**Kick-off: pressure regulator valve with bypass**

Builders of small plunger pumps for misting, spraying and light washing want a valve that lets the user set the working pressure. It screws into the pump's delivery port, feeds the gun, and returns surplus water to the tank. These pumps may stay loaded while the gun is shut.

**Fixed by the neighbours**
- Connections are 1/4-18 NPT to ASME B1.20.1: male to the pump, female to the gun hose and the tank hose.
- The gun hose runs on in line with the pump port. The tank hose leaves straight down.
- The pump delivers up to 15 L/min of clean water.

**Targets**
- Opening pressure can be set anywhere from 7 to 86 bar (1,250 psi), against a gauge, in one to three turns of the adjuster. Pump pulsation must not shift it.
- At the highest setting, with the gun shut, the line stays below 150 bar. The valve bears 150 bar without yielding.
- Pump to gun, the valve loses no more than 5 bar at full flow.
- Water is at up to 80 °C, in wet surroundings.
- It survives 12 N m of fitting torque, and 200 N either down on the hose end or sideways on the top.
- Room: 50 mm along the hose line, 25 mm deep and 80 mm high at any setting. Mass is at most 150 g, since it hangs from the pump port.
- Wearing parts can be changed with ordinary hand tools.

**Business**
- 20,000 a year, at a factory cost of about 6 euros.
- Our valve and fittings works will make it. Special tooling is affordable for the largest piece, plus one small tool besides. One fitter assembles by hand, without a press.

# The design

**What the valve has to balance**

1. **Rating.** The top setting, 86 bar, sizes the spring and the seat. Three cases govern: all 15 L/min returning to the tank, 150 bar in the wetted walls, and the fitting torque and knocks at the pump thread.

2. **Spring across the hose line.** With the spring along the hose line, the valve would be about 70 mm long against 50 allowed. So inlet and outlet share one axis, and spring, piston, seat and return port stand square to it.

3. **Pressure under a piston, return below the seat.** A plain poppet with pressure under its seat would save a sliding seal. But the returning water would then surround the spring and have to leave beside it. I put the pressure between a piston seal of 8.5 mm and a seat edge of 5.8 mm. The pressure lifts the piston and surplus drops straight down to the tank. The spring stays dry, at the price of one sliding ring.

**Force, spring and turns**

4. **Sensing area.** π/4 × (8.5² − 5.8²) = 30.3 mm². At 86 bar that gives 261 N.

5. **Spring.** Wire of 2.1 mm, 11.6 mm outside, 3.5 active coils: 81,500 × 2.1⁴ / (8 × 9.5³ × 3.5) = 66 N/mm. Half that rate would halve the pressure rise for a given lift. It needs 7 coils, a spring 12 mm longer and 4.5 mm more piston bore. The valve would then be about 88 mm high, over the 80 allowed. I keep the stiff spring and accept the rise.

6. **Adjuster.** An M14 × 2 screw gives 66 × 2 / 30.3 = 4.4 MPa, or 44 bar a turn, so 7 to 86 bar takes 1.8 turns. A 1 mm pitch would take 3.6 turns, over the limit. The spring passes through the thread's 11.8 mm core.

7. **Top stop.** The screw's chamfer meets a 45° shoulder in the body after 4.5 mm of spring compression: 297 N, or 98 bar. The spring still has 1.25 mm left before it closes solid. Without the stop, the user could wind it solid and hold the valve shut.

8. **Lock.** A nut run down onto the body loads the screw's thread against pulsation. A standard thin M14 nut is 7 mm high, but on its stop the screw shows only 5.1 mm of full thread above the body. Mine is 17 mm across flats and 3.5 mm high.

**Where the water cuts and leaks**

9. **Seat.** At 86 bar the jet leaves at √(2 × 8.6 MPa / 1,000 kg/m³) = 131 m/s, so I don't cut the seat in the soft body. Seat and piston are stainless steel 304. The seat's mouth is 60° and the piston's cone 90°, so they touch on one line, the 5.8 mm edge. A lift of about 0.2 mm passes the full flow at 86 bar.

10. **Open way.** The piston's 4.5 mm stem leaves two slots in the 8.5 mm bore, 17 mm² in all. Water at 15 L/min runs there at about 15 m/s.

11. **Rings.** Bought NBR O-rings suit 80 °C water: 6 × 1.5 on the piston with 18% squeeze, 6 × 1 on the seat with 20%. The seat is a push fit. Its ring grips it, and spring and pressure hold it on its shoulder, so it needs no press.

12. **Spring chamber.** A 1.5 mm weep hole at its floor drains any leak past the piston ring, so pressure can't build up behind the piston.

**A body that hangs from its own thread**

13. **Forged brass.** A bored brass block of 44.2 × 20.5 × 60 mm weighs about 385 g. Cutting it down to 150 g would waste more than half the bar and much machine time. At 20,000 a year, forging dies serve the cost aim better. CW617N forges and cuts well.

14. **Neck.** It is 10.5 mm across with a 5.5 mm passage. At 12 N m it sees 57 MPa of shear, equivalent to 99 MPa; this brass yields at about 140. A 9 mm neck would reach 169 MPa. The 19 mm hexagon at the outlet shares the inlet's axis, so one spanner fits the valve and also holds it against the hose fitting.

**Making**

- **Body:** hot forged with the parting through all three ports, tumbled, then machined from five sides. The four ends carry 1.5 mm of stock. Cross holes come before the reamed bores, so the reamer clears their burrs.
- **Adjusting screw:** C360 brass bar, turned and threaded, with a broached 6 mm socket and chip room below it.
- **Lock nut:** a slice of C360 hexagon bar, faced both sides, drilled and tapped.
- **Spring:** spring steel, coiled, ends closed and ground, stress relieved, zinc plated, baked and preset.
- **Spring retainer:** DC01 disc, 11.6 × 2 mm, blanked from strip, tumbled and chrome plated. It carries the spring, which is wider than the piston.
- **Piston and seat:** turned from bar and passivated. Each sealing face is cut in one holding with the outside that guides it.
- **Bought:** the two O-rings.

**Assembly, all from the top**

1. Wash the body and check the cross passage for burrs.
2. Grease the seat ring, stretch it on, and push the seat down to its shoulder.
3. Grease the piston ring, stretch it on, and push the piston in, cone down.
4. Drop in the retainer, then the spring.
5. Turn in the screw until it loads the spring, then run the nut down. The upper stop goes on before the test.
6. Test with water for leaks, opening and reseating. Drain and cap the ports.

**Check against the brief**

- **7 to 86 bar:** met by calculation, 1 to 98 bar. A spring 10% weak still reaches 88. Ring friction is left out, so this is to be tested.
- **One to three turns:** met, 1.8.
- **Holding the setting:** the nut provides for it; to be tested on a pump.
- **Line below 150 bar:** about 102 bar on the stop, and about 112 with a spring 10% strong; to be tested.
- **Walls at 150 bar:** to be tested. Pressure alone gives 54 MPa of hoop stress where the outlet wall is thinnest, 2.1 mm at the thread's inner end; the wedging of the taper fitting adds to it.
- **Loss of 5 bar:** about 2 bar past the stem, with a flow coefficient of 0.7; to be tested.
- **80 °C, wet:** met by the brass, the stainless steel and the NBR. Ring life and the plated spring and disc are to be tested.
- **Torque and knocks:** met at the neck. It sees 99 MPa at 12 N m along the hose line, 114 MPa if the return fitting is tightened as hard with only the pump thread holding the valve, 63 MPa with 200 N down on the hose end, and 97 MPa with 200 N on the raised screw in its worst direction, along the hose line. Not yet shown for the female ports: the hoop stress from a taper fitting wedged in at 12 N m has to be worked out, and their walls thickened if they would yield.
- **Room:** met without the screw's upper stop, 44.2 × 20.5 mm, and 71.6 mm high with the screw backed clear of the spring. The stop must fit in the 8.4 mm left below 80.
- **Mass:** met without the screw's upper stop, about 125 g by estimate.
- **NPT:** met. The inlet thread is 10.2 mm long with its chamfer, the standard effective length. An inlet as short as the outlet side, 21 mm from the barrel's axis, would leave only about 8 mm of thread, so it reaches 2.2 mm further. That makes the valve 44.2 mm long, within the 50 allowed.
- **No press:** met.
- **Special tooling:** met without the screw's upper stop, with forging dies for the body and one small blanking tool for the retainer. The stop must need no special tool.
- **Hand tools:** to be tested. A rod pushed up through the return port finds only 0.3 mm of the seat's rim to push on. If it slips off, the body's 5 mm throat must be widened.
- **6 euros:** not costed. The forged body, bar-turned small parts and push-fit seat serve it.

**Trade-offs I accept**

- A valve set to open at 7 bar rises by about 11 bar when the gun shuts at full flow; at 86 bar the rise is about 5.
- The spring works hard, at an estimated 970 MPa at 86 bar with full bypass, so presetting is essential. Its fatigue under pulsation and its loss of load at 80 °C stay open until I've calculated them.
- Piston and seat are the same soft stainless steel, so wear at the edge needs watching.
- The walls of nut and collar are thin, and at the lowest setting 4.8 mm of full screw thread stays in the body.
- There is no check valve, so pump and line stay under pressure with the gun shut.

**Dangers I don't accept**

- The return must never be blocked, but a tank hose can kink or freeze. The pump needs a separate safety valve on its delivery side, with its own free outlet, that opens above 112 bar and keeps the line below 150 at full flow; it adds cost there.
- The screw must not be removed under pressure, yet it can be backed right out. It needs an upper stop that comes off only for service and halts the screw before a blocked return could push the piston ring out of its bore; its form and its strength at 150 bar have to be worked out.

I haven't yet drawn the screw's upper stop, nor chosen the safety valve, so the model that follows lacks them. Both hold up its release.

design.py (build123d, millimetres) builds the pieces and their assembly, and ends with product, the parts list, where each made piece names the folder of its shop programs. Its other words: bodies: what moves as one, the first standing still; joins: how the copies of a body hold; joints: a tree, each at 0 in the pose drawn; after: joints that move first; holds_by: the pair that keeps a setting, or hand, or load; stops: copies that meet at the end of a range; springs: their two ends; order: each copy with the way it comes from, and how far; show: about six seconds of the product at work; stands: false if it is held, hung or bolted down; mounted: what a wall, door or bench holds; set: formed after fitting; part_of: the larger machine; yearly: how many are made in a year; spec: the ratings, loads, sizes and flows of such a product.

FILE: design.py
"""Brass pressure regulator valve, 6.9 to 86 bar, 15.1 L/min: inlet at +x, discharge at -x, bypass below."""
from math import radians, tan

from build123d import *


# Ports: all three are 1/4-18 NPT taper threads to ASME B1.20.1.
NPT_PITCH, NPT_TAPER = 25.4 / 18, 1 / 16
NPT_HAND_TIGHT, NPT_LENGTH = 5.79, 10.2  # how far a fitting goes in by hand, and the effective length of the male thread
NPT_E0, NPT_HEIGHT = 12.13, 1.05  # pitch diameter at the small end, and height of the thread
PORT_THREAD, PORT_HEIGHT = 11.5, 0.98  # length, with a turn in reserve for a small fitting, and height
PORT_DRILL, PORT_DEPTH, PORT_MOUTH = 10.8, 13.6, 14.3  # flat-bottomed, with room for the thread to run out
PORT_X, INLET_X, PORT_Z = 21, 23.2, 22.5  # discharge end, inlet end, and height of the hose line
INLET_LENGTH, INLET_CHAMFER = NPT_LENGTH + 0.5, 1.2  # the slope up from the neck takes the 0.5

# Body, outside
BODY_H, BARREL_D = 60, 15.5
BOSS_D = 18  # top collar, and the swellings round the female ports
COLLAR_Z, FOOT_Z, BOSS_CONE = 48, 10.5, 60
BEAD_D, BEAD_H, BEAD_SLOPE = 20.5, 4, 0.4
HEX_AF, HEX_X = 19, 15.5
HEX_CHAMFER, HEX_CHAMFER_D = 1, 23  # the cones on both sides of the hexagon
HEX_BLEND = 0.35  # rounds the inner cone into the flats and the swelling
SWELL_X, SWELL_CONE = 10.5, 50
NECK_D = 10.5  # 115 MPa when the valve is tightened to 14 N m, its limit
ARROW, ARROW_H, ARROW_ROOT, ARROW_DRAFT = 3.4, 0.4, 1, 7
ARROW_X, ARROW_Z = 10, 9
SMALL_R, EDGE_R, CORNER_R, END_R = 0.5, 1, 1.5, 2.5
STOCK, INLET_BOSS_D = 1.5, 15.5  # the forging's four ends and its inlet before machining

# Body, inside
CROSS_D, BREAK = 5.5, 0.2
DRILL_POINT = 140
THROAT_D = 5
POCKET_D, POCKET_Z = 7.6, 15  # reamed H7
BORE_D, BORE_TOP = 8.5, 33.5  # reamed H7; the piston's ring stays in it with the spring solid, or with the screw slack
REAM_STOCK, REAM_SHORT = 0.2, 0.5  # the foot of the pocket stays as drilled
POCKET_MOUTH, BORE_MOUTH, LEAD_IN = 8, 9.3, 60  # the cones that ease the O-rings in
CHAMBER_D = 12
STOP_Z = 49.7  # a 45 degree shoulder that stops the screw at 98 bar, 1.25 before the spring is solid
RELIEF_D, RELIEF_W = 14.2, 2  # the thread runs out in a groove above that shoulder
WEEP_D, WEEP_DEPTH, WEEP_UP = 1.5, 2.2, 0.5  # at the back, over the chamber's floor: it vents and drains the chamber

# Adjusting screw and lock nut: M14 x 2, for a 6 mm hexagon key and a 17 mm spanner
SCREW_D, SCREW_PITCH, SCREW_CHAMFER, SCREW_TOP = 14, 2, 1.3, 69.8
SCREW_L = 17  # 5 to 7 of thread in the body, at 15 MPa of shear with the nut at 5 N m
SOCKET_AF, SOCKET_MOUTH = 6.05, 7.2
SOCKET_DEPTH, PILOT_D, PILOT_DEPTH = 6, 6.1, 7.5  # with chip room under the broach
NUT_AF, NUT_H, NUT_FACE_D, NUT_CONE = 17, 3.5, 16.8, 150
NUT_TURN, SOCKET_TURN = 14, 40

# O-rings, NBR, bore and cord
SEAT_RING, SEAT_CORD = 6, 1
PISTON_RING, PISTON_CORD = 6, 1.5

# Seat, from its lower face
SEAT_D, SEAT_H = POCKET_D - 0.03, 4.5  # a push fit: its ring grips, spring and pressure keep it on the shoulder
SEAT_HOLE, SEAT_EDGE, SEAT_CONE = 4.4, 5.8, 60  # steeper than the piston's cone, which so seals on the upper edge
SEAT_GROOVE_D, SEAT_GROOVE_Z, SEAT_GROOVE_W = 6, 1.5, 1.5  # 20% of squeeze
NOSE, NOSE_L = 0.3, 1  # clears the foot of the pocket

# Piston, from its tip
PISTON_D, PISTON_L = BORE_D - 0.04, 17.3
CONE, TIP_D, CONE_D, CONE_RIM = 90, 1.4, 6.3, 0.4
STEM_D, STEM_CONE = 4.5, 60  # leaves 17 mm2 for the way from inlet to discharge
FLANGE_Z, FLANGE_BLEND = 7.3, 0.6
PISTON_GROOVE_D, PISTON_GROOVE_Z, PISTON_GROOVE_W = 6.05, 8.5, 2  # 18% of squeeze
GROOVE_BREAK = 0.1

# Retainer and spring: 66 N/mm on a sensing ring of 30 mm2, so 44 bar a turn of the screw
RETAINER_D, RETAINER_T = 11.6, 2
SPRING_D, WIRE_D, COILS, SPRING_FREE = 11.6, 2.1, 3.5, 17.3

# Travel
LOWEST = -190  # degrees of the screw: it opens at 1 bar there, at 24 bar as drawn and at 98 bar on the stop
# Full bypass adds 4.7 bar to a setting of 86, and 11.4 to one of 6.9. With the screw 140 degrees below LOWEST it takes 7 in all.
SLACKEN = 90  # degrees of the nut
LIFT, RATED_LIFT = 1.2, 0.22  # of the piston, for full bypass at 6.9 and at 86 bar


def rise(d0, d1, angle):
    """Length of a cone of that included angle between two diameters."""
    return (d1 - d0) / 2 / tan(radians(angle / 2))


def inlet_d(back):
    """Major diameter of the male taper thread, so far behind its end."""
    return NPT_E0 + NPT_HEIGHT + back * NPT_TAPER


def port_d(depth):
    """Major diameter of the female taper thread, so far behind its mouth."""
    return inlet_d(NPT_HAND_TIGHT - depth)


SEAT_TOP = POCKET_Z + SEAT_H
BORE_Z = SEAT_TOP + rise(POCKET_MOUTH, BORE_D, DRILL_POINT)
CHAMBER_Z = BORE_TOP + rise(BORE_D, BORE_MOUTH, LEAD_IN)
WEEP_Z = CHAMBER_Z + WEEP_UP
RELIEF_Z = STOP_Z + rise(CHAMBER_D, RELIEF_D, 90)
THREAD_Z = RELIEF_Z + RELIEF_W
RIM_Z = rise(TIP_D, CONE_D, CONE) + CONE_RIM
STEM_Z = RIM_Z + rise(STEM_D, CONE_D, STEM_CONE)
PISTON_Z = SEAT_TOP - rise(TIP_D, SEAT_EDGE, CONE)
RETAINER_Z = PISTON_Z + PISTON_L
SPRING_Z = RETAINER_Z + RETAINER_T
SCREW_Z = SCREW_TOP - SCREW_L
SPRING_FITTED = SCREW_Z - SPRING_Z
HIGHEST = round((SCREW_Z + SCREW_CHAMFER - rise(CHAMBER_D, SCREW_D, 90) - STOP_Z) / SCREW_PITCH * 360)  # its chamfer meets the shoulder
PORT_PLANE = Plane.XZ.shift_origin((0, 0, PORT_Z))
PORT_AXIS = Axis((0, 0, PORT_Z), (1, 0, 0))
UPRIGHT = (Align.CENTER, Align.CENTER, Align.MIN)


def outline(*corners):
    """A half section through (u, v) corners; a third number rounds that corner."""
    with BuildSketch() as section:
        Polygon(*[c[:2] for c in corners], align=None)
        for u, v, radius in (c for c in corners if len(c) == 3):
            fillet(section.vertices().sort_by_distance((u, v, 0))[0], radius)
    return section.sketch


def make_forging():
    """The body before machining; its dies part in the plane of the ports. CW617N."""
    boss, barrel, bead, neck = BOSS_D / 2, BARREL_D / 2, BEAD_D / 2, NECK_D / 2
    top, end, inlet_end, shoulder = BODY_H + STOCK, PORT_X + STOCK, INLET_X + STOCK, INLET_X - INLET_LENGTH
    step, corner = rise(BARREL_D, BOSS_D, BOSS_CONE), HEX_CHAMFER_D / 2
    with BuildPart() as hexagon:
        with BuildSketch(Plane.YZ.shift_origin((0, 0, PORT_Z))) as flats:
            RegularPolygon(HEX_AF / 2, 6, major_radius=False, rotation=30)
            fillet(flats.vertices(), CORNER_R)
        extrude(amount=-end)
        with BuildSketch(PORT_PLANE):
            add(outline((-end, 0), (EDGE_R - HEX_X, 0), (EDGE_R - HEX_X, boss), (-HEX_X, boss, HEX_BLEND), (-HEX_X - HEX_CHAMFER, corner),
                        (-PORT_X + HEX_CHAMFER, corner), (-end, barrel)))
        revolve(axis=PORT_AXIS, mode=Mode.INTERSECT)
        inner_cone = hexagon.faces().filter_by(GeomType.CONE).sort_by(Axis.X)[-1]
        fillet([edge for edge in inner_cone.edges() if edge.geom_type not in (GeomType.CIRCLE, GeomType.LINE)], HEX_BLEND)
    with BuildPart() as forging:
        with BuildSketch(Plane.XZ):  # bead, foot, barrel and collar
            add(outline((0, -STOCK), (bead, -STOCK, END_R), (bead, BEAD_H - BEAD_SLOPE, EDGE_R), (boss, BEAD_H, SMALL_R),
                        (boss, FOOT_Z, END_R), (barrel, FOOT_Z + step, END_R), (barrel, COLLAR_Z - step, END_R),
                        (boss, COLLAR_Z, END_R), (boss, top, END_R), (0, top)))
        revolve(axis=Axis.Z)
        with BuildSketch(PORT_PLANE):  # discharge swelling, inlet neck and inlet boss
            add(outline((-HEX_X, 0), (-HEX_X, boss), (-SWELL_X, boss, END_R), (-SWELL_X + rise(NECK_D, BOSS_D, SWELL_CONE), neck),
                        (shoulder - SMALL_R, neck, EDGE_R), (shoulder + EDGE_R, INLET_BOSS_D / 2, EDGE_R),
                        (inlet_end, INLET_BOSS_D / 2, CORNER_R), (inlet_end, 0)))
        revolve(axis=PORT_AXIS)
        fillet(forging.edges().filter_by(GeomType.BSPLINE), EDGE_R)  # where the branches meet the barrel
        add(hexagon.part)
        with BuildSketch(Plane.XZ.offset(boss - ARROW_ROOT)):  # raised flow arrows
            with Locations(Location((0, ARROW_Z), -90), Location((-ARROW_X, PORT_Z), 180)):
                Polygon((0, -ARROW / 2), (ARROW, 0), (0, ARROW / 2), align=None)
        extrude(amount=ARROW_ROOT + ARROW_H, taper=ARROW_DRAFT)
    return forging.part


def make_body():
    mouth = rise(port_d(0), PORT_MOUTH, 90)
    port = [(0, 0), (PORT_MOUTH / 2, 0), (port_d(mouth) / 2, mouth), (port_d(PORT_THREAD) / 2, PORT_THREAD),  # (radius, depth)
            (PORT_DRILL / 2, PORT_THREAD), (PORT_DRILL / 2, PORT_DEPTH), (0, PORT_DEPTH)]
    forging = make_forging()
    with BuildPart() as body:
        add(forging)
        with Locations(((INLET_X - PORT_X) / 2, 0, 0)):  # the four faced ends
            Box(INLET_X + PORT_X, 2 * BEAD_D, BODY_H, align=UPRIGHT, mode=Mode.INTERSECT)
        with BuildSketch(PORT_PLANE):  # inlet, 1/4 NPT male
            back = INLET_LENGTH + SMALL_R  # the cut starts over the neck
            Polygon((INLET_X - back, inlet_d(back) / 2), (INLET_X - INLET_CHAMFER, inlet_d(INLET_CHAMFER) / 2),
                    (INLET_X, inlet_d(INLET_CHAMFER) / 2 - INLET_CHAMFER), (INLET_X, BOSS_D / 2), (INLET_X - back, BOSS_D / 2), align=None)
        revolve(axis=PORT_AXIS, mode=Mode.SUBTRACT)
        with BuildSketch(PORT_PLANE):  # discharge, 1/4 NPT female
            Polygon(*[(depth - PORT_X, radius) for radius, depth in port], align=None)
        revolve(axis=PORT_AXIS, mode=Mode.SUBTRACT)
        with BuildSketch(Plane.XZ):  # bypass, 1/4 NPT female
            Polygon(*port, align=None)
        revolve(axis=Axis.Z, mode=Mode.SUBTRACT)
        with Locations(Plane.YZ.shift_origin((0, 0, PORT_Z)).offset(INLET_X)):  # cross passage
            CounterSinkHole(CROSS_D / 2, CROSS_D / 2 + BREAK, INLET_X + PORT_X, 90)
        with BuildSketch(Plane.XZ):  # throat, seat pocket, piston bore, spring chamber, stop, relief and M14 thread
            foot = (POCKET_D - REAM_STOCK) / 2
            Polygon((0, PORT_DEPTH), (THROAT_D / 2, PORT_DEPTH), (THROAT_D / 2, POCKET_Z), (foot, POCKET_Z),
                    (foot, POCKET_Z + REAM_SHORT), (POCKET_D / 2, POCKET_Z + REAM_SHORT),
                    (POCKET_D / 2, SEAT_TOP - rise(POCKET_D, POCKET_MOUTH, LEAD_IN)), (POCKET_MOUTH / 2, SEAT_TOP),
                    (BORE_D / 2, BORE_Z), (BORE_D / 2, BORE_TOP), (BORE_MOUTH / 2, CHAMBER_Z), (CHAMBER_D / 2, CHAMBER_Z),
                    (CHAMBER_D / 2, STOP_Z), (RELIEF_D / 2, RELIEF_Z), (RELIEF_D / 2, THREAD_Z), (SCREW_D / 2, THREAD_Z),
                    (SCREW_D / 2, BODY_H), (0, BODY_H), align=None)
        revolve(axis=Axis.Z, mode=Mode.SUBTRACT)
        with Locations(Plane((0, BARREL_D / 2, WEEP_Z), z_dir=(0, 1, 0))):  # weep hole
            Hole(WEEP_D / 2, WEEP_DEPTH)
    return body.part


def make_adjusting_screw():
    with BuildPart() as screw:
        Cylinder(SCREW_D / 2, SCREW_L, align=UPRIGHT)
        chamfer(screw.edges().filter_by(GeomType.CIRCLE), SCREW_CHAMFER)
        with BuildSketch(Plane.XZ):  # pilot hole and countersink
            floor = SCREW_L - PILOT_DEPTH
            Polygon((0, floor - rise(0, PILOT_D, DRILL_POINT)), (PILOT_D / 2, floor),
                    (PILOT_D / 2, SCREW_L - rise(PILOT_D, SOCKET_MOUTH, 90)), (SOCKET_MOUTH / 2, SCREW_L), (0, SCREW_L), align=None)
        revolve(axis=Axis.Z, mode=Mode.SUBTRACT)
        with BuildSketch(Plane.XY.offset(SCREW_L)):
            RegularPolygon(SOCKET_AF / 2, 6, major_radius=False)
        extrude(amount=-SOCKET_DEPTH, mode=Mode.SUBTRACT)
    return screw.part


def make_lock_nut():
    with BuildPart() as nut:
        with BuildSketch():
            RegularPolygon(NUT_AF / 2, 6, major_radius=False)
        extrude(amount=NUT_H)
        with BuildSketch(Plane.XZ):  # thread, and the chamfers on the corners
            drop = rise(NUT_FACE_D, 2 * SCREW_D, NUT_CONE)
            Polygon((SCREW_D / 2, 0), (NUT_FACE_D / 2, 0), (SCREW_D, drop), (SCREW_D, NUT_H - drop),
                    (NUT_FACE_D / 2, NUT_H), (SCREW_D / 2, NUT_H), align=None)
        revolve(axis=Axis.Z, mode=Mode.INTERSECT)
    return nut.part


def make_seat():
    with BuildPart() as seat:
        with BuildSketch(Plane.XZ):
            Polygon((SEAT_HOLE / 2, 0), (SEAT_D / 2 - NOSE, 0), (SEAT_D / 2, NOSE_L), (SEAT_D / 2, SEAT_H - BREAK),
                    (SEAT_D / 2 - BREAK, SEAT_H), (SEAT_EDGE / 2, SEAT_H),
                    (SEAT_HOLE / 2, SEAT_H - rise(SEAT_HOLE, SEAT_EDGE, SEAT_CONE)), align=None)
            with Locations((SEAT_GROOVE_D / 2, SEAT_GROOVE_Z)):
                Rectangle(SEAT_D, SEAT_GROOVE_W, align=Align.MIN, mode=Mode.SUBTRACT)
        revolve(axis=Axis.Z)
    return seat.part


def make_piston():
    with BuildPart() as piston:
        with BuildSketch(Plane.XZ) as section:
            Polygon((0, 0), (TIP_D / 2, 0), (CONE_D / 2, RIM_Z - CONE_RIM), (CONE_D / 2, RIM_Z), (STEM_D / 2, STEM_Z),
                    (STEM_D / 2, FLANGE_Z - FLANGE_BLEND), (STEM_D / 2 + FLANGE_BLEND, FLANGE_Z), (PISTON_D / 2 - BREAK, FLANGE_Z),
                    (PISTON_D / 2, FLANGE_Z + BREAK), (PISTON_D / 2, PISTON_L - BREAK), (PISTON_D / 2 - BREAK, PISTON_L), (0, PISTON_L),
                    align=None)
            with Locations((PISTON_GROOVE_D / 2, PISTON_GROOVE_Z)):
                Rectangle(PISTON_D, PISTON_GROOVE_W, align=Align.MIN, mode=Mode.SUBTRACT)
            chamfer(section.vertices().group_by(Axis.X)[-1].sort_by(Axis.Y)[1:3], GROOVE_BREAK)  # the groove's two edges
        revolve(axis=Axis.Z)
    return piston.part


def make_spring_retainer():
    with BuildPart() as retainer:
        Cylinder(RETAINER_D / 2, RETAINER_T, align=UPRIGHT)
    return retainer.part


def make_spring():
    with BuildPart() as spring:
        with BuildSketch():
            Circle(SPRING_D / 2)
            Circle(SPRING_D / 2 - WIRE_D, mode=Mode.SUBTRACT)
        extrude(amount=SPRING_FITTED)
    return spring.part


def make_o_ring(bore, cord):
    with BuildPart() as ring:
        Torus((bore + cord) / 2, cord / 2)
    return ring.part


if __name__ == "__main__":
    assembly = Compound(children=[
        Location((0, 0, 0)) * make_body(),  # Body-1
        Location((0, 0, POCKET_Z)) * make_seat(),  # Seat-1
        Location((0, 0, POCKET_Z + SEAT_GROOVE_Z + SEAT_GROOVE_W / 2)) * make_o_ring(SEAT_RING, SEAT_CORD),  # Seat O-ring-1
        Location((0, 0, PISTON_Z)) * make_piston(),  # Piston-1
        Location((0, 0, PISTON_Z + PISTON_GROOVE_Z + PISTON_GROOVE_W / 2)) * make_o_ring(PISTON_RING, PISTON_CORD),  # Piston O-ring-1
        Location((0, 0, RETAINER_Z)) * make_spring_retainer(),  # Spring retainer-1
        Location((0, 0, SPRING_Z)) * make_spring(),  # Spring-1
        Location((0, 0, SCREW_Z), (0, 0, SOCKET_TURN)) * make_adjusting_screw(),  # Adjusting screw-1
        Location((0, 0, BODY_H), (0, 0, NUT_TURN)) * make_lock_nut(),  # Lock nut-1
    ])


def m14(male, z0, z1):
    return {"male": male, "d": SCREW_D, "pitch": SCREW_PITCH, "from": [0, 0, z0], "to": [0, 0, z1]}


UP, DOWN = [0, 0, 1], [0, 0, -1]
INLET, DISCHARGE, BYPASS = [INLET_X - 1, 0, PORT_Z], [1 - PORT_X, 0, PORT_Z], [0, 0, 1]
RATED_BAR, HAND = 86, 200

product = {
    "name": "Pressure regulator valve with bypass",
    "yearly": 20000,
    "pieces": {
        "Body": {"folder": "body", "material": "brass CW617N", "finish": "brass", "threads": [m14(False, BODY_H, THREAD_Z)]},
        "Adjusting screw": {"folder": "adjusting_screw", "material": "brass C360", "finish": "brass", "threads": [m14(True, 0, SCREW_L)]},
        "Lock nut": {"folder": "lock_nut", "material": "brass C360", "finish": "brass", "threads": [m14(False, 0, NUT_H)]},
        "Spring": {"folder": "spring", "material": "spring steel", "finish": "zinc steel"},  # drawn wire EN 10270-1 DH
        "Spring retainer": {"folder": "spring_retainer", "material": "steel DC01", "finish": "chrome"},
        "Piston": {"folder": "piston", "material": "stainless steel 304", "finish": "stainless steel"},
        "Seat": {"folder": "seat", "material": "stainless steel 304", "finish": "stainless steel"},
        "Piston O-ring": {"bought": f"ORING {PISTON_RING}x{PISTON_CORD}", "material": "rubber NBR"},
        "Seat O-ring": {"bought": f"ORING {SEAT_RING}x{SEAT_CORD}", "material": "rubber NBR"},
    },
    "bodies": {
        "body": ["Body-1", "Seat-1", "Seat O-ring-1"],
        "piston": ["Piston-1", "Piston O-ring-1", "Spring retainer-1"],  # only the spring keeps the retainer on the piston
        "screw": ["Adjusting screw-1"],
        "nut": ["Lock nut-1"],
    },
    "joins": [],
    "joints": [
        # From the spring's first touch to the stop; backed off further, the screw frees the spring and then comes out
        {"name": "set", "type": "screw", "on": "body", "moves": "screw", "at": [0, 0, BODY_H], "axis": DOWN, "pitch": SCREW_PITCH,
         "range": [LOWEST, HIGHEST], "after": {"lock": HIGHEST + SLACKEN}, "holds_by": ["Lock nut-1", "Body-1"]},
        # The nut locks wherever lock equals set; run further up, it comes off the screw
        {"name": "lock", "type": "screw", "on": "screw", "moves": "nut", "at": [0, 0, BODY_H], "axis": UP, "pitch": SCREW_PITCH,
         "range": [LOWEST, HIGHEST + SLACKEN], "after": {"set": LOWEST}},
        # Water and spring balance within this lift; with the bypass blocked the spring goes solid, and the ring is still in its bore
        {"name": "lift", "type": "slide", "on": "body", "moves": "piston", "at": [0, 0, SEAT_TOP], "axis": UP,
         "range": [0, LIFT], "holds_by": "load"},
    ],
    "stops": [{"joint": "lift", "at": 0, "between": ["Piston-1", "Seat-1"]},
              {"joint": "set", "at": HIGHEST, "between": ["Adjusting screw-1", "Body-1"]},
              {"joint": "lock", "at": LOWEST, "between": ["Lock nut-1", "Body-1"]}],
    "springs": [{"copy": "Spring-1", "from": ["piston", [0, 0, SPRING_Z]], "to": ["screw", [0, 0, SCREW_Z]]}],
    "order": [  # the rings are stretched over the lands, and screw and nut are turned in
        {"put": ["Body-1"]},
        {"group": "seat", "steps": [{"put": ["Seat-1"]}, {"put": ["Seat O-ring-1"], "from": DOWN, "travel": 6}]},
        {"put": ["@seat"], "from": UP, "travel": 50},
        {"group": "piston", "steps": [{"put": ["Piston-1"]}, {"put": ["Piston O-ring-1"], "from": DOWN, "travel": 14}]},
        {"put": ["@piston"], "from": UP, "travel": 48},
        {"put": ["Spring retainer-1"], "from": UP, "travel": 32},
        {"put": ["Spring-1"], "from": UP, "travel": 30},
        {"put": ["Adjusting screw-1"], "from": UP, "travel": 12},
        {"put": ["Lock nut-1"], "from": UP, "travel": 14},
    ],
    "show": [
        {"move": {"lock": SLACKEN}, "seconds": 0.7},
        {"move": {"set": HIGHEST, "lock": HIGHEST + SLACKEN}, "seconds": 2.2},
        {"move": {"lock": HIGHEST}, "seconds": 0.7},
        {"move": {"lift": RATED_LIFT}, "seconds": 0.6},
        {"move": {"lift": 0}, "seconds": 0.6},
        {"move": {"lock": HIGHEST + SLACKEN}, "seconds": 0.4},
        {"move": {"set": 0, "lock": SLACKEN}, "seconds": 1},
        {"move": {"lock": 0}, "seconds": 0.4},
    ],
    "stands": False,
    "mounted": ["Body-1"],  # by its inlet thread
    "part_of": "high-pressure plunger pump",

    "spec": {
        "size": [INLET_X + PORT_X, BEAD_D, SCREW_TOP],
        "grams": 125,
        "mates": [["Body-1", "1/4 NPT"]],  # male at the inlet, female at discharge and bypass
        "loads": [{"in": "Body-1", "bar": RATED_BAR},
                  {"on": "Adjusting screw-1", "newtons": HAND, "way": [0, 1, 0], "at": [0, 0, SCREW_TOP]},
                  {"on": "Body-1", "newtons": HAND, "way": DOWN, "at": [-PORT_X, 0, PORT_Z]}],
        "flows": [
            {"of": "water", "bar": RATED_BAR, "in": INLET, "out": DISCHARGE, "open": {"lift": 0}, "bore": 4},
            {"of": "water", "bar": RATED_BAR, "in": INLET, "out": BYPASS, "open": {"lift": LIFT}, "shut": {"lift": 0}, "bore": 3.5},
        ],
    },
}
